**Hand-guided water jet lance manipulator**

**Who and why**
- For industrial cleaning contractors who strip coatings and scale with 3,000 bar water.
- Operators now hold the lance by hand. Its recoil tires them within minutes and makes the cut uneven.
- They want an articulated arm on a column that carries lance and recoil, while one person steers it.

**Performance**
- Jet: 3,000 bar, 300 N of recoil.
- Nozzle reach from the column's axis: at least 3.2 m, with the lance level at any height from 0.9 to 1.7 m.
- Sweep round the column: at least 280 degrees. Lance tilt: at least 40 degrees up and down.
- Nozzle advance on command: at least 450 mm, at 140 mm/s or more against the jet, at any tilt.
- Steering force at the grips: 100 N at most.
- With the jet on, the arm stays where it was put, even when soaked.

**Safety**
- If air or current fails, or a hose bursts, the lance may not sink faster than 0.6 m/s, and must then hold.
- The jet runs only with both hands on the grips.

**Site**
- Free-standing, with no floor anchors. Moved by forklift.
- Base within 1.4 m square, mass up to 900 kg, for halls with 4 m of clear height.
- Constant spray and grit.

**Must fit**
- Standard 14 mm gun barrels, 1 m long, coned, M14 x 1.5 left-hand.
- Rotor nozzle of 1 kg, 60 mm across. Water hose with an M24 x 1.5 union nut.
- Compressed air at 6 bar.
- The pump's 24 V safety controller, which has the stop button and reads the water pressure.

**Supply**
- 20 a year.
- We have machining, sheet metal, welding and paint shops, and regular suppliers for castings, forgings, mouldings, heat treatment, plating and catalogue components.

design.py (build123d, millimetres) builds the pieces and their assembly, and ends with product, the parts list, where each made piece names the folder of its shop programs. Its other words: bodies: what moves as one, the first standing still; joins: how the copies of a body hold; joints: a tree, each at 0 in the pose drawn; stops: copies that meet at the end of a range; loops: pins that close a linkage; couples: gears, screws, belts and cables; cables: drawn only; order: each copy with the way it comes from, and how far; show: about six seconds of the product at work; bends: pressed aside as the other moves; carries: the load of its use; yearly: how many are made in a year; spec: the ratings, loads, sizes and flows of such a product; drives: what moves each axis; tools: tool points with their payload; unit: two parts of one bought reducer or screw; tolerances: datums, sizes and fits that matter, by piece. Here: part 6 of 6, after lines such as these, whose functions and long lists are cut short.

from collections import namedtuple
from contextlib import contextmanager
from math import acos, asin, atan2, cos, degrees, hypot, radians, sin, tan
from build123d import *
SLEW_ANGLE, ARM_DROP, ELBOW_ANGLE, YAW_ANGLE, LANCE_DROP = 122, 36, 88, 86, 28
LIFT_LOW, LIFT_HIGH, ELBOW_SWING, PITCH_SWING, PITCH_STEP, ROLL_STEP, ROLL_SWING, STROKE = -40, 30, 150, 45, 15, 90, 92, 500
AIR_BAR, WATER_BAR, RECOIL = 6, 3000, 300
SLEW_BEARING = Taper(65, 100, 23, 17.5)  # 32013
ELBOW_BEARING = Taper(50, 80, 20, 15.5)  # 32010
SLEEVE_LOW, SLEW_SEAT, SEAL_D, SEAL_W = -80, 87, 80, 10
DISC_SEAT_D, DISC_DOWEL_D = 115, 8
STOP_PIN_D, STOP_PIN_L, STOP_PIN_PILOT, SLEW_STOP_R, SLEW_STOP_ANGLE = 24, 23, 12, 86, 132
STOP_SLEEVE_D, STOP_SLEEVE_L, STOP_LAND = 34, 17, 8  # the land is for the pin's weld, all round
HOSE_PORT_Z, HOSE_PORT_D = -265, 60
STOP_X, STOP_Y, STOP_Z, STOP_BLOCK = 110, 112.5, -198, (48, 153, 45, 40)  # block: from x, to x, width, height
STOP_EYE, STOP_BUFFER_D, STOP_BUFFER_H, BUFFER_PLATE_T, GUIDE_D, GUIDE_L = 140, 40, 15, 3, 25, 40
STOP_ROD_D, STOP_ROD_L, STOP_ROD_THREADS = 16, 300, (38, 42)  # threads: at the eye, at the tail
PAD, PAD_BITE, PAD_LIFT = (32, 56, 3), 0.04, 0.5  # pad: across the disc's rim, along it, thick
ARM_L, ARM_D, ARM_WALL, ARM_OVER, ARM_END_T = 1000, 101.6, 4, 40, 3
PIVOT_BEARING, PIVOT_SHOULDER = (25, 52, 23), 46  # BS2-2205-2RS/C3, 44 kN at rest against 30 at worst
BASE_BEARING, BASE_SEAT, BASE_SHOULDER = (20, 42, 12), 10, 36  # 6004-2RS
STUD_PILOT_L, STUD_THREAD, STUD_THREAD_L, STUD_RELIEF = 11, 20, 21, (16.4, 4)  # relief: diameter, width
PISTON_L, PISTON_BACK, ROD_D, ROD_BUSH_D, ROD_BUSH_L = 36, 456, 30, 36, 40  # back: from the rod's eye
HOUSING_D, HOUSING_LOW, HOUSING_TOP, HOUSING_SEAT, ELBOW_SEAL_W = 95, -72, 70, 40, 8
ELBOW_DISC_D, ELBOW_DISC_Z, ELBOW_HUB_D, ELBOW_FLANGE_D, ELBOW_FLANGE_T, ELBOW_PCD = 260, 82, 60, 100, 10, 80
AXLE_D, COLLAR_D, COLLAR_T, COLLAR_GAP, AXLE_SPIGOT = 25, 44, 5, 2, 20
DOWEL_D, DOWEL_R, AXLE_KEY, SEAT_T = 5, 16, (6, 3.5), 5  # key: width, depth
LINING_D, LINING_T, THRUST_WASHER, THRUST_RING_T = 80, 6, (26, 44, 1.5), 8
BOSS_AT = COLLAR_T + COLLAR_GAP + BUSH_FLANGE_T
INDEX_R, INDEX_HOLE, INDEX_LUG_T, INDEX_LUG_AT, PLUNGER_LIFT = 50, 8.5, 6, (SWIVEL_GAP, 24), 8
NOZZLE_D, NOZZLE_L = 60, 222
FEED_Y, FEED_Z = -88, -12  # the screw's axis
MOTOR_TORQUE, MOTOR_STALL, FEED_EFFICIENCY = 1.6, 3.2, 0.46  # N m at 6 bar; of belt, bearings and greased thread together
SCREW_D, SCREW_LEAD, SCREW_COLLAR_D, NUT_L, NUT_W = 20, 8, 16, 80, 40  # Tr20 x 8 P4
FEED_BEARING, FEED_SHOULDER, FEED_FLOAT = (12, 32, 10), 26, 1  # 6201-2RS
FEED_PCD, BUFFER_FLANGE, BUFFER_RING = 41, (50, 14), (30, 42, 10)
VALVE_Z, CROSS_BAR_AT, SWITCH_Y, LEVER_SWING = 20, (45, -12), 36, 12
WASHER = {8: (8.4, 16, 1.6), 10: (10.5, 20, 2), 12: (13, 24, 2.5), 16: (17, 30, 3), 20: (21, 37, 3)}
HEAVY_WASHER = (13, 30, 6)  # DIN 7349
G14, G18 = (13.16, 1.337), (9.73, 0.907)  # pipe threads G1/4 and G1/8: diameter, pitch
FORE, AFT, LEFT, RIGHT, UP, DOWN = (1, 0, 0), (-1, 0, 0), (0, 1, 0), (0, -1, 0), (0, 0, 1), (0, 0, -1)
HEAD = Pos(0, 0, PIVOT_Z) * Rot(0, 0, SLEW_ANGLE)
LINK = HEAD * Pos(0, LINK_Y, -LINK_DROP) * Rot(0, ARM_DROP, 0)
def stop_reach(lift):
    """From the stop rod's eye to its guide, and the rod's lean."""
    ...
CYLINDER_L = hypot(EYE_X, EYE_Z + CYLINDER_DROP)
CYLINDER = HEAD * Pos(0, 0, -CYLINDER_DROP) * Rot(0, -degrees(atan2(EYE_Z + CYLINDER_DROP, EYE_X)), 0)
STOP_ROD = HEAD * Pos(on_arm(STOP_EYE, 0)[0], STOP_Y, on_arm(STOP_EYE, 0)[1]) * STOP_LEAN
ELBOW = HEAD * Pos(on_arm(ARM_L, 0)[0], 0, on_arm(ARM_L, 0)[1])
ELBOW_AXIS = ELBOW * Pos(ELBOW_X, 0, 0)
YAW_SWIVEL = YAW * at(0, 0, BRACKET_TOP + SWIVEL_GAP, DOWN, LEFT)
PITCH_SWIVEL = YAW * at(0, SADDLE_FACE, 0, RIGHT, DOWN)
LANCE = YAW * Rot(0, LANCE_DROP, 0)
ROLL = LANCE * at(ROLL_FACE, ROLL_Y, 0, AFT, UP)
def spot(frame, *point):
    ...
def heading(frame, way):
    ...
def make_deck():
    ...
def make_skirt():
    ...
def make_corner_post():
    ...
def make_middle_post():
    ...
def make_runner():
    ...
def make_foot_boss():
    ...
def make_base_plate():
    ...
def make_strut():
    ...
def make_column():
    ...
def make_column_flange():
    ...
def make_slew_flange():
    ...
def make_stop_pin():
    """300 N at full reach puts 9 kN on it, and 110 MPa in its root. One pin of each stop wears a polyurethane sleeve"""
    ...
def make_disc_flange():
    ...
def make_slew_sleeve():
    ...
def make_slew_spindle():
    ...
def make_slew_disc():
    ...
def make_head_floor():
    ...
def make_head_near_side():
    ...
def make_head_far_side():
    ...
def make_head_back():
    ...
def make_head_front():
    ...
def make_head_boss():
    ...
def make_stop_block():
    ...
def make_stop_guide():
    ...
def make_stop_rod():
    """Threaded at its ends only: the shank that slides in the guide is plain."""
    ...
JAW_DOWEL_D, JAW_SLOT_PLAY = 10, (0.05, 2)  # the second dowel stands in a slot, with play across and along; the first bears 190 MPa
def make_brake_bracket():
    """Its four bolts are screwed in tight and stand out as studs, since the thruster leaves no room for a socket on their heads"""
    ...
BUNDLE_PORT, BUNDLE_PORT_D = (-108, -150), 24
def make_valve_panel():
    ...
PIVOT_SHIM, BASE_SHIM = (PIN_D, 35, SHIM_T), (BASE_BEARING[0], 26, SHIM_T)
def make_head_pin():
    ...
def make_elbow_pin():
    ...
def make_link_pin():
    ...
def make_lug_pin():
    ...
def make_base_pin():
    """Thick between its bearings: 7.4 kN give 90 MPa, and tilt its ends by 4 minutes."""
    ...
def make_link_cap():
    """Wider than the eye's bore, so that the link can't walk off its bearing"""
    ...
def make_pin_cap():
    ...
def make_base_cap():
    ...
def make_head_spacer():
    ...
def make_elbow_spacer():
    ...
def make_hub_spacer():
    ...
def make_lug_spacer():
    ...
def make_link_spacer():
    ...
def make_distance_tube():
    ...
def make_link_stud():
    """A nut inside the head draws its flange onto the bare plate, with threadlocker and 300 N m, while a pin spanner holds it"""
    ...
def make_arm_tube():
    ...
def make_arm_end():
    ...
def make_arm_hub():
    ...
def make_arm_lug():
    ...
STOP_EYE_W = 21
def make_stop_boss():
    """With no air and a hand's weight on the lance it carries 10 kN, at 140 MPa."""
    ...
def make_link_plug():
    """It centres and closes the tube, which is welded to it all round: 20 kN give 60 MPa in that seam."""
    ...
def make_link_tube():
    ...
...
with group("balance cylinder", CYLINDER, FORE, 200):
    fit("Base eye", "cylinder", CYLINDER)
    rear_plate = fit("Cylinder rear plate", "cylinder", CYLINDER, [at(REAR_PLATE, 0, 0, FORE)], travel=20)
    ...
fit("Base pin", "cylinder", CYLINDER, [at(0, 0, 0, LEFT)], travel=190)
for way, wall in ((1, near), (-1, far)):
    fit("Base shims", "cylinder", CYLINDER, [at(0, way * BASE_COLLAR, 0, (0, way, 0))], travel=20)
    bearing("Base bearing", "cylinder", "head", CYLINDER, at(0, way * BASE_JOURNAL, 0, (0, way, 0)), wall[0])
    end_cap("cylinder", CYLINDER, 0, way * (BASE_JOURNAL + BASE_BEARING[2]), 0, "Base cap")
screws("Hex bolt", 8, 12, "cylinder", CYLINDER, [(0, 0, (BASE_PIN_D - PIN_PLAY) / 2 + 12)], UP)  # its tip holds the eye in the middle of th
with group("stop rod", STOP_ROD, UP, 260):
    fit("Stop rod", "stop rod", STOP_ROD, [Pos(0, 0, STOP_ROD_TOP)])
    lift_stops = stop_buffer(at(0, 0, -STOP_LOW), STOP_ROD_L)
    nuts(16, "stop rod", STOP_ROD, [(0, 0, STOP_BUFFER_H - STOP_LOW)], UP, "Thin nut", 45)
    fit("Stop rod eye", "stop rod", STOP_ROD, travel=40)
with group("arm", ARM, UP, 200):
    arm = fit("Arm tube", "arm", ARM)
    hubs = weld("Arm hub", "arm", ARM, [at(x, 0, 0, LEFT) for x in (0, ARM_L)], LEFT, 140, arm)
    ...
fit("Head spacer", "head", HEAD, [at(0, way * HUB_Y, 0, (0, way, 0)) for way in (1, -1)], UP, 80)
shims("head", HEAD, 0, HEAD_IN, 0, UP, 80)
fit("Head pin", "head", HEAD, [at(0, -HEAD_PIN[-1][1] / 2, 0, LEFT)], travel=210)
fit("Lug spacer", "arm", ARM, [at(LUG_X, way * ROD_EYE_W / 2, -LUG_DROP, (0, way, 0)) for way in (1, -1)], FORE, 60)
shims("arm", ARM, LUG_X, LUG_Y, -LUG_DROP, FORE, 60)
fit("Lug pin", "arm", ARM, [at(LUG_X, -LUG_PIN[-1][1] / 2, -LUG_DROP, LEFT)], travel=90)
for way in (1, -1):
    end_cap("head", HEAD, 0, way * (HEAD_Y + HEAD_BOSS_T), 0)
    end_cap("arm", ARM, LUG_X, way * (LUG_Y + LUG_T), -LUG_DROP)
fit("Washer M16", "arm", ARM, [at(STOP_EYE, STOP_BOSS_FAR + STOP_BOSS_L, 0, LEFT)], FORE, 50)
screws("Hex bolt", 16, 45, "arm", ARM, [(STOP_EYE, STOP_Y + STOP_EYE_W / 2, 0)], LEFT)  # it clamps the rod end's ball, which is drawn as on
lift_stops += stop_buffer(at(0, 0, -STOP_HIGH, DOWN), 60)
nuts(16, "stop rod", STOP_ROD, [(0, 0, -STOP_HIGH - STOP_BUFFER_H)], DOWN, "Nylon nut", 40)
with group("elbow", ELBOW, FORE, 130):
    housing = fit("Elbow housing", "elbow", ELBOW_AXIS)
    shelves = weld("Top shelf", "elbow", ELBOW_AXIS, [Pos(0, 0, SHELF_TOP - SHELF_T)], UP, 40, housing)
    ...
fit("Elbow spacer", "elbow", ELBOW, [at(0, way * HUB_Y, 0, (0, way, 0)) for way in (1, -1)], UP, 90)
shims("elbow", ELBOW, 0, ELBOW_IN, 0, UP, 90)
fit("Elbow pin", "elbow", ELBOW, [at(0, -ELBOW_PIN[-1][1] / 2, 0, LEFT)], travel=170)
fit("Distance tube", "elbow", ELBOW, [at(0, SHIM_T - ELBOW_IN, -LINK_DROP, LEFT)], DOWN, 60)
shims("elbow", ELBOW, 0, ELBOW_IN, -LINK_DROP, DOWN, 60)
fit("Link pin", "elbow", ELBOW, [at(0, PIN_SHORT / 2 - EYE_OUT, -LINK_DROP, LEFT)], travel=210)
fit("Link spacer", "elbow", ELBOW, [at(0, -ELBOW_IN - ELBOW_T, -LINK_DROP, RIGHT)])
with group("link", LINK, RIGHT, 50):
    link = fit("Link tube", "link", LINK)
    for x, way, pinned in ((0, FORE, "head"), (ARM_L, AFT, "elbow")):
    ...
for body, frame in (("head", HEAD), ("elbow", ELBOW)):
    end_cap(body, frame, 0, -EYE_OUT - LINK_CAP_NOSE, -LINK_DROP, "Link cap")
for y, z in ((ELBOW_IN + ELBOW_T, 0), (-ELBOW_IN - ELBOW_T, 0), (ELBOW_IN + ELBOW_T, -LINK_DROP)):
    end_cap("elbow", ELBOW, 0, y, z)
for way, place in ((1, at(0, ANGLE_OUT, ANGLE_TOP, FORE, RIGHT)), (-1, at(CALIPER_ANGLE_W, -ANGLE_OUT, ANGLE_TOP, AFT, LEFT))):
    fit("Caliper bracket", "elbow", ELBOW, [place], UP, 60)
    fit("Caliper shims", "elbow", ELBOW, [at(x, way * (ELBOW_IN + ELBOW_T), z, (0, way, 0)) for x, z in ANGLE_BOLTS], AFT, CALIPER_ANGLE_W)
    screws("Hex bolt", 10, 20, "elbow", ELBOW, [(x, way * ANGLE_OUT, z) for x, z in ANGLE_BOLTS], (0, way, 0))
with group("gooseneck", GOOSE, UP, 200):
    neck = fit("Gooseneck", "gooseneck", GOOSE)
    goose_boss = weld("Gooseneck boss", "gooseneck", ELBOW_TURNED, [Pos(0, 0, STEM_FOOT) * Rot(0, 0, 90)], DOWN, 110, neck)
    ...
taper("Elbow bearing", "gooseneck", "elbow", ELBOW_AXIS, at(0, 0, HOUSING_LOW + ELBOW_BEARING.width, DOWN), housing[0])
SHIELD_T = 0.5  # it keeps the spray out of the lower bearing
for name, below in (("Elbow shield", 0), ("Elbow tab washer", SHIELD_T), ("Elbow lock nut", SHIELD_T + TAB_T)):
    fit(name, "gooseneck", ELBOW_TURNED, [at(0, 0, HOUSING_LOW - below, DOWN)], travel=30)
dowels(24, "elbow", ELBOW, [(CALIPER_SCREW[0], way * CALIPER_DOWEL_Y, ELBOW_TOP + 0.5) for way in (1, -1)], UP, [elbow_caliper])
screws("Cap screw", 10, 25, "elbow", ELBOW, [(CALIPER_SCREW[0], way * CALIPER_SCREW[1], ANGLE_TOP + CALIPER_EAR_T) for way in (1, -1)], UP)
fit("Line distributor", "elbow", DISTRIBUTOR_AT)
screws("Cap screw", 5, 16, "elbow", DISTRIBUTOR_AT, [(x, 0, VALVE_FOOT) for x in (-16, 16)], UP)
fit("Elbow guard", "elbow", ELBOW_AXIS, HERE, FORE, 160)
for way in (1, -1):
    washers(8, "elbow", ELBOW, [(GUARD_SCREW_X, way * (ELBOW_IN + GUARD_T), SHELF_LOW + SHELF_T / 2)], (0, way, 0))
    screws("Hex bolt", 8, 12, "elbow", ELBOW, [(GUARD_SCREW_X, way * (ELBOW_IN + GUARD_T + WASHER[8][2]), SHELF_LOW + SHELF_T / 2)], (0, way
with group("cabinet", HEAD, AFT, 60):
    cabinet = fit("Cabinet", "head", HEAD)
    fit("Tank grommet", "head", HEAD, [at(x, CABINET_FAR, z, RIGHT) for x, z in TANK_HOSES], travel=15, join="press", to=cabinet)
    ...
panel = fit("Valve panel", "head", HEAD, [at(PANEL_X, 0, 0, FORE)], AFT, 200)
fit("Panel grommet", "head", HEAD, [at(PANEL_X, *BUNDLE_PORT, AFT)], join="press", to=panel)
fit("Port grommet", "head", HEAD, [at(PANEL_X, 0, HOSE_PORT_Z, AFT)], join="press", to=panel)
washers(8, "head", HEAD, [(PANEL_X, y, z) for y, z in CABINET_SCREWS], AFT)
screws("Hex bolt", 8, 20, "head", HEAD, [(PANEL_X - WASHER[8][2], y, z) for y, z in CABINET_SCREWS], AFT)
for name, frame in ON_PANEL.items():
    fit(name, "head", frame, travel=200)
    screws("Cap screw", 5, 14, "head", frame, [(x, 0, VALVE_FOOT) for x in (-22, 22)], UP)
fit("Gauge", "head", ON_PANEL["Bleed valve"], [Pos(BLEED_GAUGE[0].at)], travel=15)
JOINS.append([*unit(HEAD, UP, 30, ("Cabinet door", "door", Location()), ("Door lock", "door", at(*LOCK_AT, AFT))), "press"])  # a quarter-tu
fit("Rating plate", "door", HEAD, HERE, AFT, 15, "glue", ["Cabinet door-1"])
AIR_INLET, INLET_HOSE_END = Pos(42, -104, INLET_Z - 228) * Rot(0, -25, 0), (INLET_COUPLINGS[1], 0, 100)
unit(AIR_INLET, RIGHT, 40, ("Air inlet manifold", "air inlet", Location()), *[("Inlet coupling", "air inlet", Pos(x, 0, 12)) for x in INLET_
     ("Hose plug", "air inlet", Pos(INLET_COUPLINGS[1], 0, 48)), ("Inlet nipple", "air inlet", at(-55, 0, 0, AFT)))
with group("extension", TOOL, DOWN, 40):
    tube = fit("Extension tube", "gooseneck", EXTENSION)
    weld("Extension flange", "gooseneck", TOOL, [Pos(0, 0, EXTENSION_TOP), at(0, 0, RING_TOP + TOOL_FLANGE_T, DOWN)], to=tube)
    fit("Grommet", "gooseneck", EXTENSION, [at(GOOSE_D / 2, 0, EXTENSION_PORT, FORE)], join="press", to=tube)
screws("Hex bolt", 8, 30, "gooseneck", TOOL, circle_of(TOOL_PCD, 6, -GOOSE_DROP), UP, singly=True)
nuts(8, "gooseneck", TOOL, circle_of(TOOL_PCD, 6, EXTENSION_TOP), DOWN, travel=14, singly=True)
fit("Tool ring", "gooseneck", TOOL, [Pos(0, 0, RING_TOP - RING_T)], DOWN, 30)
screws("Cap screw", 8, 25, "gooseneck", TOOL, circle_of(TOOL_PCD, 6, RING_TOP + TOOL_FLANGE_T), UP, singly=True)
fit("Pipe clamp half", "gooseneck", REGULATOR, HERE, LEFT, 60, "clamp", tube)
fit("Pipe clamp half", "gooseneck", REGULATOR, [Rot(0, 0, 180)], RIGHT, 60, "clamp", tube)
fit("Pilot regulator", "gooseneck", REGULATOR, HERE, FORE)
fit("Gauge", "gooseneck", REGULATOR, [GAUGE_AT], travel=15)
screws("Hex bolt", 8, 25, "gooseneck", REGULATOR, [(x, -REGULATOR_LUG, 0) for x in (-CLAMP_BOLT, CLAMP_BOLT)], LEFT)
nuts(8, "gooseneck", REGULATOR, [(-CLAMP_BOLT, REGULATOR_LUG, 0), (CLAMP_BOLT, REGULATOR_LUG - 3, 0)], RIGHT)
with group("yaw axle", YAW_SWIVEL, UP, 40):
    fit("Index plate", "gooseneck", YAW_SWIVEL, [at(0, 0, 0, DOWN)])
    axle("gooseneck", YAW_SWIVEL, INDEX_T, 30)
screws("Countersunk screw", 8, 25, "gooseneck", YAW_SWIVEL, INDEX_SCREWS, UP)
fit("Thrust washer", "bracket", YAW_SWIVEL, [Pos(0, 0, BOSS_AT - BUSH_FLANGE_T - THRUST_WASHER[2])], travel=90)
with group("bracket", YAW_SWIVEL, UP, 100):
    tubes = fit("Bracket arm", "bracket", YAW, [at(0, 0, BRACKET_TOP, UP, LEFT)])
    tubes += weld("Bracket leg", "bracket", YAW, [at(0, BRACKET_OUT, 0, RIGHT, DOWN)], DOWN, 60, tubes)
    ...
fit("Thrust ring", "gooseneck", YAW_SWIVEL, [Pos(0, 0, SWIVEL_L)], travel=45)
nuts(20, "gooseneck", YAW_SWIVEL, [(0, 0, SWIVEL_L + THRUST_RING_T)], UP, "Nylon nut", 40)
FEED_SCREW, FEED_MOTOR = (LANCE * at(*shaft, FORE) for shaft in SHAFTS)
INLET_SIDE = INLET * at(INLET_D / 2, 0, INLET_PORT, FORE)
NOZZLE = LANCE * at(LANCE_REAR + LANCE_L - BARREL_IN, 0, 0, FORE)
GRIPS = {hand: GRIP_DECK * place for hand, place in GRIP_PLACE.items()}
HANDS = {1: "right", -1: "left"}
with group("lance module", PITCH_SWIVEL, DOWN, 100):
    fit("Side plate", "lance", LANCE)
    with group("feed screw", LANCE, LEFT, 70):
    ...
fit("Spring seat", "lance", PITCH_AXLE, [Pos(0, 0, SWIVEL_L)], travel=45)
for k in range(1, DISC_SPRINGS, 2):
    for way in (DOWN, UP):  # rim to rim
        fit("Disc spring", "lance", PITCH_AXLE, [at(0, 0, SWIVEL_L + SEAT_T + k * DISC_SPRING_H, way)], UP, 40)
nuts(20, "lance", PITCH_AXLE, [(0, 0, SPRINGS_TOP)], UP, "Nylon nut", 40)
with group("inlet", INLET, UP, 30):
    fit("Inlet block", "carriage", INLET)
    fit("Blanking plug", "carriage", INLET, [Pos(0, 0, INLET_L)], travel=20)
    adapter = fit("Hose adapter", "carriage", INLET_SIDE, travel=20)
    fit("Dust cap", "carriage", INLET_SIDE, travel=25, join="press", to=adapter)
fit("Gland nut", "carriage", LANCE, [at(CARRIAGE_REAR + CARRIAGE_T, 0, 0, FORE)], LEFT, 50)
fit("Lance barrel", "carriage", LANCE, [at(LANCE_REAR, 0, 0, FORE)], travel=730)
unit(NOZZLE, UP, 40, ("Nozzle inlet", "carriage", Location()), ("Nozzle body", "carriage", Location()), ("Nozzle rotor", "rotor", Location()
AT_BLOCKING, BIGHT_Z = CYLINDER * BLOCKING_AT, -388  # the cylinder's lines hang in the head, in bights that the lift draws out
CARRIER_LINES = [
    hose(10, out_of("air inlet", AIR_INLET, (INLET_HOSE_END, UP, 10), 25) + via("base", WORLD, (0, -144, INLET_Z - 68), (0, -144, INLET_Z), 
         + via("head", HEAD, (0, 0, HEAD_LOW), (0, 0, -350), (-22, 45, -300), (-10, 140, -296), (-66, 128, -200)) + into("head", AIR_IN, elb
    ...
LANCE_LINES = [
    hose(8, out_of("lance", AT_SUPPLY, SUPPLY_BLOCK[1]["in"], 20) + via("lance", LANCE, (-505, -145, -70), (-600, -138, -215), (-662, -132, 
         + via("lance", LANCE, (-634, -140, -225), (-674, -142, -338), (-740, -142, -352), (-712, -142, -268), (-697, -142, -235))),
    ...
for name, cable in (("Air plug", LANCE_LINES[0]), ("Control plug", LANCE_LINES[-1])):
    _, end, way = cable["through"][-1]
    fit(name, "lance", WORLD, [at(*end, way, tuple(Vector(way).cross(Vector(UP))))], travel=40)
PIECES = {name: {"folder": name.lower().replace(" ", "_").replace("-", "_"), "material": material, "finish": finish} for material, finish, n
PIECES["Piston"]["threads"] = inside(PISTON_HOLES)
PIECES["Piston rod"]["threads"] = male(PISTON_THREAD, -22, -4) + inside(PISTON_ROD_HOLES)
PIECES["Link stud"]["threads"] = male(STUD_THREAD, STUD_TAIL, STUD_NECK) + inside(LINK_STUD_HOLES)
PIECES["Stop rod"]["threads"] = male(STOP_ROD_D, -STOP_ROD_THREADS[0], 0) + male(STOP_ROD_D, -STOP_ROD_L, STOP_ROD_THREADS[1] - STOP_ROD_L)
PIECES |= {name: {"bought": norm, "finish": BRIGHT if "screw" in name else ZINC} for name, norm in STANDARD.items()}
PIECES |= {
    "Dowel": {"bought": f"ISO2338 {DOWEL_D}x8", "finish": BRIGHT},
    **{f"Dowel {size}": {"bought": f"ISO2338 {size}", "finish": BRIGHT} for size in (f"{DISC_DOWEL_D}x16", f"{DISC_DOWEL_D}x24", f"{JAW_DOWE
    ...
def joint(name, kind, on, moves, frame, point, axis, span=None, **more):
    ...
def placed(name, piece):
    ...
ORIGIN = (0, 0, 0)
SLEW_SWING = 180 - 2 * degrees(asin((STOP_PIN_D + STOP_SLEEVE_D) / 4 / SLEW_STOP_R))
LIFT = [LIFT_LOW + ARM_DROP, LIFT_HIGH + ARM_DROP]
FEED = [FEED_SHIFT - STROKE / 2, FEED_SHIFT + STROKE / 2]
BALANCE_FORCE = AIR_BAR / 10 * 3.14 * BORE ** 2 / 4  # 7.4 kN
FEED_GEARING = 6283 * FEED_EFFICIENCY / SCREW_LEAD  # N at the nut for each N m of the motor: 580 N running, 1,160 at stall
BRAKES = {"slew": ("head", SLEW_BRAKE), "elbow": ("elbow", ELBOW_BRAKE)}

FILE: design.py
# Their dowel holes are reamed H7 through both pieces while these are screwed or clamped together, and the pieces stay a set.
REAMED_TOGETHER = [["Elbow spindle", "Elbow disc"], ["Elbow spindle", "Elbow stop"], ["Elbow disc", "Elbow stop"], ["Disc flange", "Slew disc"], ["Head back", "Brake bracket"],
                   ["Cylinder rear plate", "Cylinder rear cap"], ["Index plate", "Swivel axle"], ["Saddle", "Swivel axle"]]


def pads(lift, *names):
    return {f"{name} {pad} pad": lift for name in names for pad in ("top", "low")}


if __name__ == "__main__":
    assembly = Compound(children=[
        PLACES["Deck"][0] * make_deck(),  # Deck-1
        PLACES["Skirt"][0] * make_skirt(),  # Skirt-1
        *placed("Foot boss", make_foot_boss()),  # Foot boss
        *placed("Corner post", make_corner_post()),  # Corner post
        *placed("Middle post", make_middle_post()),  # Middle post
        *placed("Runner", make_runner()),  # Runner
        *placed("Levelling foot", make_levelling_foot()),  # Levelling foot
        *placed("Thin nut M20", make_nut(20, thin=True)),  # Thin nut M20
        PLACES["Base plate"][0] * make_base_plate(),  # Base plate-1
        PLACES["Column"][0] * make_column(),  # Column-1
        *placed("Strut", make_strut()),  # Strut
        PLACES["Column flange"][0] * make_column_flange(),  # Column flange-1
        PLACES["Hose gland"][0] * make_hose_gland(),  # Hose gland-1
        PLACES["Control socket"][0] * make_control_socket(),  # Control socket-1
        *placed("Washer M16", make_ring(*WASHER[16])),  # Washer M16
        *placed("Hex bolt M16x50", make_screw("Hex bolt", 16, 50)),  # Hex bolt M16x50
        PLACES["Slew sleeve"][0] * make_slew_sleeve(),  # Slew sleeve-1
        PLACES["Slew flange"][0] * make_slew_flange(),  # Slew flange-1
        PLACES["Disc flange"][0] * make_disc_flange(),  # Disc flange-1
        *placed("Stop pin", make_stop_pin()),  # Stop pin
        *placed("Stop sleeve", make_ring(STOP_PIN_D - 0.6, STOP_SLEEVE_D, STOP_SLEEVE_L)),  # Stop sleeve
        PLACES["Grease nipple"][0] * make_grease_nipple(),  # Grease nipple-1
        *placed("Slew bearing cone", make_cone(SLEW_BEARING)),  # Slew bearing cone
        *placed("Slew bearing cup", make_cup(SLEW_BEARING)),  # Slew bearing cup
        PLACES["Slew seal"][0] * make_ring(SEAL_D, SLEW_BEARING.outer + 0.25, SEAL_W),  # Slew seal-1
        PLACES["Slew spindle"][0] * make_slew_spindle(),  # Slew spindle-1
        PLACES["Slew tab washer"][0] * make_tab_washer(SLEW_BEARING),  # Slew tab washer-1
        PLACES["Slew lock nut"][0] * make_lock_nut(SLEW_BEARING),  # Slew lock nut-1
        *placed("Hex bolt M12x45", make_screw("Hex bolt", 12, 45)),  # Hex bolt M12x45
        *placed("Washer M12", make_ring(*WASHER[12])),  # Washer M12
        *placed("Nut M12", make_nut(12)),  # Nut M12
        PLACES["Slew disc"][0] * make_slew_disc(),  # Slew disc-1
        *placed("Dowel 8x16", make_dowel(DISC_DOWEL_D, 16)),  # Dowel 8x16
        *placed("Countersunk screw M8x30", make_screw("Countersunk screw", 8, 30)),  # Countersunk screw M8x30
        *placed("Nylon nut M8", make_nut(8, nylon=True)),  # Nylon nut M8
        PLACES["Head floor"][0] * make_head_floor(),  # Head floor-1
        PLACES["Head near side"][0] * make_head_near_side(),  # Head near side-1
        PLACES["Head far side"][0] * make_head_far_side(),  # Head far side-1
        PLACES["Head back"][0] * make_head_back(),  # Head back-1
        PLACES["Head front"][0] * make_head_front(),  # Head front-1
        *placed("Head boss", make_head_boss()),  # Head boss
        PLACES["Stop block"][0] * make_stop_block(),  # Stop block-1
        *placed("Cap screw M12x30", make_screw("Cap screw", 12, 30)),  # Cap screw M12x30
        PLACES["Stop guide"][0] * make_stop_guide(),  # Stop guide-1
        PLACES["Link stud"][0] * make_link_stud(),  # Link stud-1
        PLACES["Washer M20"][0] * make_ring(*WASHER[STUD_THREAD]),  # Washer M20-1
        PLACES["Nut M20"][0] * make_nut(STUD_THREAD),  # Nut M20-1
        PLACES["Brake bracket"][0] * make_brake_bracket(),  # Brake bracket-1
        *placed("Hex bolt M12x40", make_screw("Hex bolt", 12, 40)),  # Hex bolt M12x40
        PLACES["Slew caliper"][0] * make_slew_caliper(),  # Slew caliper-1
        *placed("Slew brake pad", make_brake_pad()),  # Slew brake pad
        *placed("Hex bolt M8x25", make_screw("Hex bolt", 8, 25)),  # Hex bolt M8x25
        PLACES["Base eye"][0] * make_base_eye(),  # Base eye-1
        PLACES["Cylinder rear plate"][0] * make_cylinder_rear_plate(),  # Cylinder rear plate-1
        *placed("Countersunk screw M10x30", make_screw("Countersunk screw", 10, 30)),  # Countersunk screw M10x30
        PLACES["Cylinder rear cap"][0] * make_cylinder_rear_cap(),  # Cylinder rear cap-1
        *placed("Cap seal", make_o_ring()),  # Cap seal
        PLACES["Cylinder barrel"][0] * make_cylinder_barrel(),  # Cylinder barrel-1
        PLACES["Piston"][0] * make_piston(),  # Piston-1
        PLACES["Piston rod"][0] * make_piston_rod(),  # Piston rod-1
        PLACES["Piston seal"][0] * make_lip_seal(),  # Piston seal-1
        PLACES["Guide band"][0] * make_guide_band(),  # Guide band-1
        PLACES["Cylinder front cap"][0] * make_cylinder_front_cap(),  # Cylinder front cap-1
        PLACES["Rod bush"][0] * make_rod_bush(),  # Rod bush-1
        PLACES["Cylinder front plate"][0] * make_cylinder_front_plate(),  # Cylinder front plate-1
        PLACES["Rod lock"][0] * make_rod_lock(),  # Rod lock-1
        *placed("Countersunk screw M5x25", make_screw("Countersunk screw", 5, 25)),  # Countersunk screw M5x25
        *placed("Tie rod", make_rod(10, TIE_L)),  # Tie rod
        *placed("Nut M10", make_nut(10)),  # Nut M10
        PLACES["Rod boot"][0] * make_rod_boot(),  # Rod boot-1
        PLACES["Cylinder rod eye"][0] * make_cylinder_rod_eye(),  # Cylinder rod eye-1
        PLACES["Rod nut"][0] * make_rod_nut(),  # Rod nut-1
        PLACES["Blocking valve"][0] * elbow_fitting(G14, *BLOCKING_VALVE, BLOCKING_PORTS),  # Blocking valve-1
        PLACES["Vent silencer"][0] * make_vent_silencer(),  # Vent silencer-1
        PLACES["Base pin"][0] * make_base_pin(),  # Base pin-1
        *placed("Base shims", make_ring(*BASE_SHIM)),  # Base shims
        *placed("Base bearing inner ring", make_ball_bearing(BASE_BEARING, inner=True)),  # Base bearing inner ring
        *placed("Base bearing outer ring", make_ball_bearing(BASE_BEARING, inner=False)),  # Base bearing outer ring
        *placed("Base cap", make_base_cap()),  # Base cap
        *placed("Countersunk screw M8x20", make_screw("Countersunk screw", 8, 20)),  # Countersunk screw M8x20
        PLACES["Arm tube"][0] * make_arm_tube(),  # Arm tube-1
        *placed("Arm hub", make_arm_hub()),  # Arm hub
        *placed("Arm end", make_arm_end()),  # Arm end
        *placed("Arm lug", make_arm_lug()),  # Arm lug
        PLACES["Stop boss"][0] * make_stop_boss(),  # Stop boss-1
        *placed("Pivot bearing inner ring", make_inner_ring(PIVOT_BEARING)),  # Pivot bearing inner ring
        *placed("Pivot bearing outer ring", make_outer_ring(PIVOT_BEARING)),  # Pivot bearing outer ring
        *placed("Hub spacer", make_hub_spacer()),  # Hub spacer
        *placed("Head spacer", make_head_spacer()),  # Head spacer
        *placed("Pivot shims", make_ring(*PIVOT_SHIM)),  # Pivot shims
        PLACES["Head pin"][0] * make_head_pin(),  # Head pin-1
        *placed("Lug spacer", make_lug_spacer()),  # Lug spacer
        PLACES["Lug pin"][0] * make_lug_pin(),  # Lug pin-1
        *placed("Pin cap", make_pin_cap()),  # Pin cap
        PLACES["Stop rod eye"][0] * make_rod_eye(16, 42, STOP_EYE_W, STOP_EYE_L, 16, 24, 28),  # Stop rod eye-1
        PLACES["Stop rod"][0] * make_stop_rod(),  # Stop rod-1
        *placed("Buffer plate", make_ring(STOP_ROD_D + 0.5, STOP_BUFFER_D, BUFFER_PLATE_T)),  # Buffer plate
        *placed("Stop buffer", make_ring(STOP_ROD_D - 0.6, STOP_BUFFER_D, STOP_BUFFER_H - 2 * BUFFER_PLATE_T)),  # Stop buffer
        PLACES["Thin nut M16"][0] * make_nut(16, thin=True),  # Thin nut M16-1
        PLACES["Hex bolt M16x45"][0] * make_screw("Hex bolt", 16, 45),  # Hex bolt M16x45-1
        PLACES["Nylon nut M16"][0] * make_nut(16, nylon=True),  # Nylon nut M16-1
        PLACES["Elbow housing"][0] * make_elbow_housing(),  # Elbow housing-1
        PLACES["Top shelf"][0] * make_top_shelf(),  # Top shelf-1
        PLACES["Low shelf"][0] * make_low_shelf(),  # Low shelf-1
        PLACES["Elbow web"][0] * make_elbow_web(),  # Elbow web-1
        *placed("Elbow side", make_elbow_side()),  # Elbow side
        *placed("Elbow bearing cone", make_cone(ELBOW_BEARING)),  # Elbow bearing cone
        *placed("Elbow bearing cup", make_cup(ELBOW_BEARING)),  # Elbow bearing cup
        PLACES["Elbow seal"][0] * make_ring(ELBOW_HUB_D, ELBOW_BEARING.outer + 0.25, ELBOW_SEAL_W),  # Elbow seal-1
        *placed("Elbow spacer", make_elbow_spacer()),  # Elbow spacer
        PLACES["Elbow pin"][0] * make_elbow_pin(),  # Elbow pin-1
        PLACES["Distance tube"][0] * make_distance_tube(),  # Distance tube-1
        PLACES["Link pin"][0] * make_link_pin(),  # Link pin-1
        PLACES["Link spacer"][0] * make_link_spacer(),  # Link spacer-1
        PLACES["Link tube"][0] * make_link_tube(),  # Link tube-1
        *placed("Link plug", make_link_plug()),  # Link plug
        *placed("Link eye", make_link_eye()),  # Link eye
        *placed("Slot liner", make_slot_liner()),  # Slot liner
        PLACES["Link clip"][0] * make_link_clip(),  # Link clip-1
        *placed("Link cap", make_link_cap()),  # Link cap
        *placed("Caliper bracket", make_caliper_bracket()),  # Caliper bracket
        *placed("Caliper shims", make_ring(*CALIPER_SHIM)),  # Caliper shims
        *placed("Hex bolt M10x20", make_screw("Hex bolt", 10, 20)),  # Hex bolt M10x20
        *placed("Cap screw M5x20", make_screw("Cap screw", 5, 20)),  # Cap screw M5x20
        PLACES["Gooseneck"][0] * make_gooseneck(),  # Gooseneck-1
        PLACES["Gooseneck boss"][0] * make_gooseneck_boss(),  # Gooseneck boss-1
        PLACES["Elbow spindle"][0] * make_elbow_spindle(),  # Elbow spindle-1
        PLACES["Stem key"][0] * make_stem_key(),  # Stem key-1
        PLACES["Gooseneck end"][0] * make_gooseneck_end(),  # Gooseneck end-1
        PLACES["Gooseneck flange"][0] * make_gooseneck_flange(),  # Gooseneck flange-1
        PLACES["Elbow disc"][0] * make_elbow_disc(),  # Elbow disc-1
        PLACES["Elbow stop"][0] * make_elbow_stop(),  # Elbow stop-1
        *placed("Dowel 8x24", make_dowel(DISC_DOWEL_D, 24)),  # Dowel 8x24
        *placed("Dowel 10x24", make_dowel(JAW_DOWEL_D, 24)),  # Dowel 10x24

        PLACES["Elbow caliper"][0] * make_elbow_caliper(),  # Elbow caliper-1
        *placed("Elbow brake pad", make_brake_pad()),  # Elbow brake pad
        *placed("Cap screw M10x25", make_screw("Cap screw", 10, 25)),  # Cap screw M10x25
        *placed("Countersunk screw M8x25", make_screw("Countersunk screw", 8, 25)),  # Countersunk screw M8x25
        PLACES["Elbow shield"][0] * make_ring(ELBOW_BEARING.bore + 0.2, ELBOW_BEARING.outer - 0.6, SHIELD_T),  # Elbow shield-1
        PLACES["Elbow tab washer"][0] * make_tab_washer(ELBOW_BEARING),  # Elbow tab washer-1
        PLACES["Elbow lock nut"][0] * make_lock_nut(ELBOW_BEARING),  # Elbow lock nut-1
        PLACES["Line distributor"][0] * valve_block(*DISTRIBUTOR, 16),  # Line distributor-1
        *placed("Cap screw M5x16", make_screw("Cap screw", 5, 16)),  # Cap screw M5x16
        PLACES["Elbow guard"][0] * make_elbow_guard(),  # Elbow guard-1
        *placed("Washer M8", make_ring(*WASHER[8])),  # Washer M8
        *placed("Hex bolt M8x12", make_screw("Hex bolt", 8, 12)),  # Hex bolt M8x12
        PLACES["Cabinet"][0] * make_cabinet(),  # Cabinet-1
        *placed("Tank grommet", make_grommet(16, 10.5, 4)),  # Tank grommet
        PLACES["Floor grommet"][0] * make_grommet(12, 6.5, 4),  # Floor grommet-1
        *placed("Vent plug", make_grommet(12, 2, 4)),  # Vent plug
        PLACES["Air service unit"][0] * make_air_unit(),  # Air service unit-1
        PLACES["Shut-off knob"][0] * make_fluted_knob(58, 40, 6),  # Shut-off knob-1
        PLACES["Regulator knob"][0] * make_fluted_knob(40, 45, 10),  # Regulator knob-1
        PLACES["Filter bowl"][0] * make_filter_bowl(),  # Filter bowl-1
        PLACES["Bowl drain"][0] * make_bowl_drain(),  # Bowl drain-1
        *placed("Hex bolt M6x8", make_screw("Hex bolt", 6, 8)),  # Hex bolt M6x8
        *placed("Large elbow", elbow_fitting(G14, *LARGE_ELBOW)),  # Large elbow
        PLACES["Air tank"][0] * make_air_tank(),  # Air tank-1
        PLACES["Tank drain"][0] * make_tank_drain(),  # Tank drain-1
        *placed("Hex bolt M6x10", make_screw("Hex bolt", 6, 10)),  # Hex bolt M6x10
        PLACES["Valve panel"][0] * make_valve_panel(),  # Valve panel-1
        PLACES["Panel grommet"][0] * make_grommet(BUNDLE_PORT_D, 20, 11),  # Panel grommet-1
        PLACES["Port grommet"][0] * make_grommet(HOSE_PORT_D, 55, 19),  # Port grommet-1
        *placed("Hex bolt M8x20", make_screw("Hex bolt", 8, 20)),  # Hex bolt M8x20
        PLACES["Flow amplifier"][0] * valve_block(*AMPLIFIER),  # Flow amplifier-1
        *placed("Cap screw M5x14", make_screw("Cap screw", 5, 14)),  # Cap screw M5x14
        PLACES["Check valve"][0] * valve_block(*CHECK_VALVE),  # Check valve-1
        PLACES["Brake valve"][0] * make_brake_valve(),  # Brake valve-1
        PLACES["Bleed valve"][0] * make_bleed_valve(),  # Bleed valve-1
        *placed("Gauge", make_gauge()),  # Gauge
        PLACES["Cabinet door"][0] * make_cabinet_door(),  # Cabinet door-1
        PLACES["Door lock"][0] * make_door_lock(),  # Door lock-1
        PLACES["Rating plate"][0] * make_rating_plate(),  # Rating plate-1
        PLACES["Air inlet manifold"][0] * make_inlet_valve(),  # Air inlet manifold-1
        *placed("Inlet coupling", make_coupling(26, 36)),  # Inlet coupling
        PLACES["Hose plug"][0] * make_coupling(22, 52),  # Hose plug-1
        PLACES["Inlet nipple"][0] * make_coupling(14, 34),  # Inlet nipple-1
        PLACES["Extension tube"][0] * make_extension_tube(),  # Extension tube-1
        *placed("Extension flange", make_extension_flange()),  # Extension flange
        PLACES["Grommet"][0] * make_grommet(20, 14, 8),  # Grommet-1
        *placed("Hex bolt M8x30", make_screw("Hex bolt", 8, 30)),  # Hex bolt M8x30
        *placed("Nut M8", make_nut(8)),  # Nut M8
        PLACES["Tool ring"][0] * make_tool_ring(),  # Tool ring-1
        *placed("Cap screw M8x25", make_screw("Cap screw", 8, 25)),  # Cap screw M8x25
        *placed("Pipe clamp half", make_clamp_half()),  # Pipe clamp half
        PLACES["Pilot regulator"][0] * make_pilot_regulator(),  # Pilot regulator-1
        PLACES["Index plate"][0] * make_index_plate(),  # Index plate-1
        *placed("Swivel axle", make_swivel_axle()),  # Swivel axle
        *placed("Dowel", make_dowel(DOWEL_D, 8)),  # Dowel
        *placed("Heavy washer", make_ring(*HEAVY_WASHER)),  # Heavy washer
        PLACES["Hex bolt M12x30"][0] * make_screw("Hex bolt", 12, 30),  # Hex bolt M12x30-1
        PLACES["Thrust washer"][0] * make_ring(*THRUST_WASHER),  # Thrust washer-1
        PLACES["Friction washer"][0] * make_ring(COLLAR_D + 1, LINING_D, LINING_T),  # Friction washer-1
        PLACES["Bracket arm"][0] * make_bracket_arm(),  # Bracket arm-1
        PLACES["Bracket leg"][0] * make_bracket_leg(),  # Bracket leg-1
        *placed("Swivel boss", make_swivel_boss()),  # Swivel boss
        *placed("Bracket end", make_bracket_end()),  # Bracket end
        *placed("Index lug", make_index_lug()),  # Index lug
        *placed("Swivel bush", make_swivel_bush()),  # Swivel bush
        PLACES["Friction bush"][0] * make_friction_bush(),  # Friction bush-1
        *placed("Index plunger", make_plunger_body(PLUNGER_THREAD[0], PLUNGER_SEAT - PLUNGER_GAP, 22, 8, PLUNGER_LIFT)),  # Index plunger
        *placed("Index pin", make_index_pin()),  # Index pin
        PLACES["Thrust ring"][0] * make_thrust_ring(),  # Thrust ring-1
        PLACES["Spring seat"][0] * make_spring_seat(),  # Spring seat-1
        *placed("Disc spring", make_disc_spring()),  # Disc spring
        *placed("Nylon nut M20", make_nut(20, nylon=True)),  # Nylon nut M20
        PLACES["Side plate"][0] * make_side_plate(),  # Side plate-1
        PLACES["Feed screw"][0] * make_feed_screw(),  # Feed screw-1
        PLACES["Feed nut"][0] * make_feed_nut(),  # Feed nut-1
        *placed("Buffer tube", make_buffer_tube()),  # Buffer tube
        *placed("Feed buffer", make_ring(BUFFER_RING[0] - 0.6, *BUFFER_RING[1:])),  # Feed buffer
        *placed("Feed bearing inner ring", make_ball_bearing(FEED_BEARING, inner=True)),  # Feed bearing inner ring
        *placed("Feed bearing outer ring", make_ball_bearing(FEED_BEARING, inner=False)),  # Feed bearing outer ring
        *placed("Bulkhead", make_bulkhead()),  # Bulkhead
        *placed("Countersunk screw M6x20", make_screw("Countersunk screw", 6, 20)),  # Countersunk screw M6x20
        PLACES["Rear end"][0] * make_rear_end(),  # Rear end-1
        *placed("Small elbow", elbow_fitting(G18, *SMALL_ELBOW)),  # Small elbow
        *placed("Straight fitting", make_straight_fitting()),  # Straight fitting
        PLACES["Roll hub"][0] * make_roll_hub(),  # Roll hub-1
        *placed("Button screw M5x20", make_screw("Button screw", 5, 20)),  # Button screw M5x20
        PLACES["Roll spindle"][0] * make_roll_spindle(),  # Roll spindle-1
        PLACES["Roll stop"][0] * make_roll_stop(),  # Roll stop-1
        *placed("Cap screw M6x16", make_screw("Cap screw", 6, 16)),  # Cap screw M6x16
        PLACES["Knob plunger"][0] * make_plunger_body(KNOB_THREAD[0], KNOB_NOSE, 20, 6, KNOB_LIFT),  # Knob plunger-1
        PLACES["Knob pin"][0] * make_knob_pin(),  # Knob pin-1
        PLACES["Front end"][0] * make_front_end(),  # Front end-1
        PLACES["Spine"][0] * make_spine(),  # Spine-1
        PLACES["Rail"][0] * make_rail(),  # Rail-1
        *placed("Cap screw M4x20", make_screw("Cap screw", 4, 20)),  # Cap screw M4x20
        PLACES["Nose block"][0] * make_nose_block(),  # Nose block-1
        *placed("Cap screw M5x70", make_screw("Cap screw", 5, 70)),  # Cap screw M5x70
        PLACES["Feed motor"][0] * make_feed_motor(),  # Feed motor-1
        PLACES["Motor shaft"][0] * make_motor_shaft(),  # Motor shaft-1
        *placed("Cap screw M4x25", make_screw("Cap screw", 4, 25)),  # Cap screw M4x25
        PLACES["Cap screw M5x35"][0] * make_screw("Cap screw", 5, 35),  # Cap screw M5x35-1
        *placed("Pulley key", make_pulley_key()),  # Pulley key
        *placed("Feed pulley", make_feed_pulley()),  # Feed pulley
        *placed("End washer", make_ring(*END_WASHER)),  # End washer
        PLACES["Feed belt"][0] * make_feed_belt(),  # Feed belt-1
        PLACES["Belt cover"][0] * make_belt_cover(),  # Belt cover-1
        *placed("Slide", make_slide()),  # Slide
        PLACES["Carriage"][0] * make_carriage(),  # Carriage-1
        *placed("Button screw M4x12", make_screw("Button screw", 4, 12)),  # Button screw M4x12
        *placed("Button screw M6x12", make_screw("Button screw", 6, 12)),  # Button screw M6x12
        *placed("Brush bar", make_brush_bar()),  # Brush bar
        PLACES["Top brush"][0] * make_brush(1),  # Top brush-1
        PLACES["Top bristles"][0] * make_bristles(1),  # Top bristles-1
        PLACES["Top cover"][0] * make_top_cover(),  # Top cover-1
        *placed("Button screw M4x16", make_screw("Button screw", 4, 16)),  # Button screw M4x16
        *placed("Cap screw M5x10", make_screw("Cap screw", 5, 10)),  # Cap screw M5x10
        PLACES["Bottom brush"][0] * make_brush(-1),  # Bottom brush-1
        PLACES["Bottom bristles"][0] * make_bristles(-1),  # Bottom bristles-1
        PLACES["Bottom cover"][0] * make_bottom_cover(),  # Bottom cover-1
        PLACES["Feed valve"][0] * valve_block(*FEED_VALVE),  # Feed valve-1
        PLACES["Throttle block"][0] * valve_block(*THROTTLE_BLOCK),  # Throttle block-1
        PLACES["Supply block"][0] * make_supply_block(),  # Supply block-1
        PLACES["Dump valve"][0] * make_dump_valve(),  # Dump valve-1
        PLACES["Front guard"][0] * make_front_guard(),  # Front guard-1
        PLACES["Rear guard"][0] * make_rear_guard(),  # Rear guard-1
        PLACES["Nose"][0] * make_nose(),  # Nose-1
        PLACES["Nose bush"][0] * make_nose_bush(),  # Nose bush-1
        PLACES["Nose collar"][0] * make_nose_collar(),  # Nose collar-1
        *placed("Button screw M5x12", make_screw("Button screw", 5, 12)),  # Button screw M5x12
        *placed("Hose clip", make_hose_clip()),  # Hose clip
        *placed("Stand-off", make_stand_off()),  # Stand-off
        PLACES["Saddle"][0] * make_saddle(),  # Saddle-1
        PLACES["Saddle backing"][0] * make_saddle_backing(),  # Saddle backing-1
        *placed("Pitch stop", make_pitch_stop()),  # Pitch stop
        *placed("Cap screw M8x100", make_screw("Cap screw", 8, 100)),  # Cap screw M8x100
        *placed("Cap screw M8x80", make_screw("Cap screw", 8, 80)),  # Cap screw M8x80
        PLACES["Right fork half"][0] * make_right_fork_half(),  # Right fork half-1
        PLACES["Left fork half"][0] * make_left_fork_half(),  # Left fork half-1
        PLACES["Grip deck"][0] * make_grip_deck(),  # Grip deck-1
        *placed("Cap screw M6x14", make_screw("Cap screw", 6, 14)),  # Cap screw M6x14
        PLACES["Cross bar"][0] * make_cross_bar(),  # Cross bar-1
        PLACES["Air tee"][0] * make_air_tee(),  # Air tee-1
        PLACES["Brake switch"][0] * make_brake_switch(),  # Brake switch-1
        PLACES["Arming switch"][0] * make_arming_switch(),  # Arming switch-1
        *placed("Cap screw M8x20", make_screw("Cap screw", 8, 20)),  # Cap screw M8x20
        *placed("Lever valve", make_lever_valve()),  # Lever valve
        *placed("Valve lever", make_valve_lever()),  # Valve lever
        *placed("Button screw M6x16", make_screw("Button screw", 6, 16)),  # Button screw M6x16
        *placed("Grip bar", make_grip_bar()),  # Grip bar
        *placed("Countersunk screw M6x25", make_screw("Countersunk screw", 6, 25)),  # Countersunk screw M6x25
        *placed("Grip", make_grip()),  # Grip
        *placed("Rod switch", make_rod_switch()),  # Rod switch
        *placed("Switch rod", make_switch_rod()),  # Switch rod
        PLACES["Gland nut"][0] * make_gland_nut(),  # Gland nut-1
        PLACES["Lance barrel"][0] * make_lance_barrel(),  # Lance barrel-1
        PLACES["Inlet block"][0] * make_inlet_block(),  # Inlet block-1
        PLACES["Blanking plug"][0] * make_blanking_plug(),  # Blanking plug-1
        PLACES["Hose adapter"][0] * make_hose_adapter(),  # Hose adapter-1
        PLACES["Dust cap"][0] * make_dust_cap(),  # Dust cap-1
        PLACES["Nozzle inlet"][0] * make_nozzle_inlet(),  # Nozzle inlet-1
        PLACES["Nozzle body"][0] * make_nozzle_body(),  # Nozzle body-1
        PLACES["Nozzle rotor"][0] * make_nozzle_rotor(),  # Nozzle rotor-1
        PLACES["Air plug"][0] * make_coupling(14, 34),  # Air plug-1
        PLACES["Control plug"][0] * make_coupling(21, 44),  # Control plug-1
    ])

product = {
    "name": "Articulated water jet lance manipulator",
    "yearly": 20,
    "pieces": PIECES,
    "bodies": BODIES,
    "joins": JOINS,
    "joints": [
        joint("slew", "hinge", "base", "head", HEAD, ORIGIN, UP, [-SLEW_SWING, SLEW_SWING], after=pads(PAD_LIFT, "slew"), holds_by=[slew_pad, "Slew disc-1"]),
        joint("lift", "hinge", "head", "arm", HEAD, ORIGIN, RIGHT, LIFT, holds_by="load"),  # it floats on the air in the balance cylinder, until the rod lock closes
        joint("level", "hinge", "arm", "elbow", ELBOW, ORIGIN, RIGHT),
        joint("link", "hinge", "head", "link", LINK, ORIGIN, RIGHT),
        joint("cylinder", "hinge", "head", "cylinder", CYLINDER, ORIGIN, RIGHT),
        joint("piston", "slide", "cylinder", "piston", CYLINDER, (CYLINDER_L - PISTON_BACK, 0, 0), FORE),
        joint("stop guide", "hinge", "head", "stop guide", HEAD, (STOP_X, STOP_Y, STOP_Z), RIGHT),
        joint("stop rod", "slide", "stop guide", "stop rod", STOP_ROD, (0, 0, -stop_reach(-ARM_DROP)[0]), UP),
        joint("elbow", "hinge", "elbow", "gooseneck", ELBOW_AXIS, ORIGIN, UP, [-ELBOW_SWING - ELBOW_ANGLE, ELBOW_SWING - ELBOW_ANGLE], after=pads(PAD_LIFT, "elbow"), holds_by=[elbow_pad, "Elbow disc-1"]),
        joint("yaw", "hinge", "gooseneck", "bracket", YAW_SWIVEL, (0, 0, BOSS_AT), DOWN, holds_by="hand"),  # free, unless its index plunger is dropped
        # The module is out of balance by 14 N m at most, and by 23 with its water hose. The oiled lining holds 32 to 40, wet or dry, and the index plunger 350.
        joint("pitch", "hinge", "bracket", "lance", PITCH_SWIVEL, (0, 0, BOSS_AT), UP, [LANCE_DROP - PITCH_SWING, LANCE_DROP + PITCH_SWING], holds_by=[pitch_friction[0], bushes[1]]),
        joint("feed", "slide", "lance", "carriage", LANCE, (NUT_X, FEED_Y, FEED_Z), FORE, FEED),
        joint("feed screw", "hinge", "lance", "feed screw", FEED_SCREW, ORIGIN, UP),
        joint("motor shaft", "hinge", "lance", "motor shaft", FEED_MOTOR, ORIGIN, UP),
        joint("handlebar", "hinge", "lance", "handlebar", ROLL, ORIGIN, UP, [-ROLL_SWING, ROLL_SWING], after={"handlebar lock": KNOB_LIFT}, holds_by=["Knob pin-1", "Roll spindle-1"]),
        joint("rotor", "hinge", "carriage", "rotor", NOZZLE, (0, 0, ROTOR_FROM), UP),
        *[joint(f"{name} {pad} pad", "slide", body, f"{name} {pad} pad", frame, ORIGIN, way, [0, PAD_LIFT], holds_by="load")  # air lifts them against the springs in their calipers
          for name, (body, frame) in BRAKES.items() for pad, way in (("top", UP), ("low", DOWN))],
        joint("yaw lock", "slide", "bracket", "yaw pin", YAW_SWIVEL, (INDEX_R, 0, PLUNGER_SEAT), DOWN, [0, PLUNGER_LIFT], holds_by=["Index pin-1", "Index plunger-1"]),

        joint("pitch lock", "slide", "bracket", "pitch pin", PITCH_SWIVEL, (INDEX_R, 0, PLUNGER_SEAT), DOWN, [0, PLUNGER_LIFT], after={"pitch": LANCE_DROP - 2 * PITCH_STEP}, holds_by=["Index pin-2", "Index plunger-2"]),
        joint("handlebar lock", "slide", "lance", "roll pin", ROLL * KNOB_AT, ORIGIN, UP, [0, KNOB_LIFT], holds_by="hand"),
        *[joint(f"{HANDS[hand]} lever", "hinge", "handlebar", f"{HANDS[hand]} lever", frame, LEVER_AT, RIGHT, [0, LEVER_SWING], holds_by="hand") for hand, frame in GRIPS.items()],
        joint("door", "hinge", "head", "door", HEAD, (*HINGE_AT, HINGE_Z[0]), DOWN, [0, 110]),
        joint("air inlet", "ball", "base", "air inlet", AIR_INLET, INLET_HOSE_END, UP, slack=True),  # it hangs on its hose
    ],
    "loops": [
        {"between": ["link", "elbow"], "at": spot(LINK, ARM_L, 0, 0), "axis": heading(HEAD, RIGHT)},
        {"between": ["piston", "arm"], "at": spot(CYLINDER, CYLINDER_L, 0, 0), "axis": heading(HEAD, RIGHT)},
        {"between": ["stop rod", "arm"], "at": spot(STOP_ROD, *ORIGIN), "axis": heading(HEAD, RIGHT)},
    ],
    "couples": [
        {"follows": "feed screw", "drive": "feed", "ratio": -360 / SCREW_LEAD, "between": [feed_screw, feed_nut], "unit": True},
        {"follows": "motor shaft", "drive": "feed screw", "between": pulleys[::-1], "belt": feed_belt[0]},
    ],
    "bends": [[f"{name} bristles-1", other] for name, others in (("Top", ("Slide-1", "Slide-2", "Carriage-1")), ("Bottom", ("Slide-3", "Slide-4"))) for other in (*others, "Rail-1")],
    "stops": [
        *[{"joint": "feed", "at": end, "between": [feed_nut, buffer]} for end, buffer in zip(FEED, feed_stops)],
        *[{"joint": "slew", "at": way * SLEW_SWING, "between": slew_stops} for way in (1, -1)],
        *[{"joint": "lift", "at": end, "between": [buffer, "Stop block-1"]} for end, buffer in zip(LIFT, lift_stops)],
        *[{"joint": "elbow", "at": way * ELBOW_SWING - ELBOW_ANGLE, "between": elbow_stop} for way in (1, -1)],
        *[{"joint": "pitch", "at": LANCE_DROP + way * PITCH_SWING, "between": [stop, "Bracket leg-1"]} for way, stop in zip((1, -1), pitch_stops)],
        *[{"joint": "handlebar", "at": way * ROLL_SWING, "between": ["Roll stop-1", "Spine-1"]} for way in (1, -1)],
    ],
    "drives": [
        {"joint": "piston", "by": ["Cylinder barrel-1", "Piston-1"], "rated": round(BALANCE_FORCE), "peak": round(BALANCE_FORCE), "speed": 70, "brake": True},  # the rod lock takes the jet, and the weight too if the air is lost
        {"joint": "feed", "by": motor, "rated": round(MOTOR_TORQUE * FEED_GEARING), "peak": round(MOTOR_STALL * FEED_GEARING), "speed": 200, "brake": True},
    ],
    "tools": [{"on": "Nozzle body-1", "at": spot(NOZZLE, 0, 0, NOZZLE_L), "payload_kg": 3}],
    "cables": CARRIER_LINES + LANCE_LINES,
    "order": ORDER,
    "tolerances": {"together": REAMED_TOGETHER},
    "show": [
        {"move": pads(PAD_LIFT, *BRAKES), "seconds": 0.2},
        {"move": {"lift": 36, "slew": 26, "elbow": -43, "pitch": 30}, "seconds": 1.8},
        {"move": pads(0, *BRAKES), "seconds": 0.2},
        {"move": {"feed": 240, "rotor": 1440, "yaw": -30}, "seconds": 1.3},
        {"move": {"feed": -40, "rotor": 2880, "yaw": 25, "pitch": 10}, "seconds": 1.4},
        {"move": pads(PAD_LIFT, *BRAKES), "seconds": 0.2},
        {"move": {"lift": 0, "slew": 0, "elbow": 0, "yaw": 0, "pitch": 0, "feed": 0}, "seconds": 1.6},
    ],
    "carries": [{"on": ["Nozzle body-1"], "newtons": RECOIL, "way": heading(LANCE, AFT)}],
    "spec": {
        "grams": 730000,
        "volts": 24,
        "loads": [{"in": "Cylinder barrel-1", "bar": AIR_BAR}, {"in": "Lance barrel-1", "bar": WATER_BAR}],
        "flows": [
            {"of": "water", "bar": WATER_BAR, "in": spot(INLET_SIDE, 0, 0, 22), "out": spot(NOZZLE, 12, 0, NOZZLE_L - 3), "bore": 3},
            {"of": "air", "bar": AIR_BAR, "in": spot(AT_BLOCKING, 20, 0, BLOCKING_VALVE[1]), "out": spot(CYLINDER * PISTON_AT, 0, 0, -3), "bore": 6},
        ],
    },
}
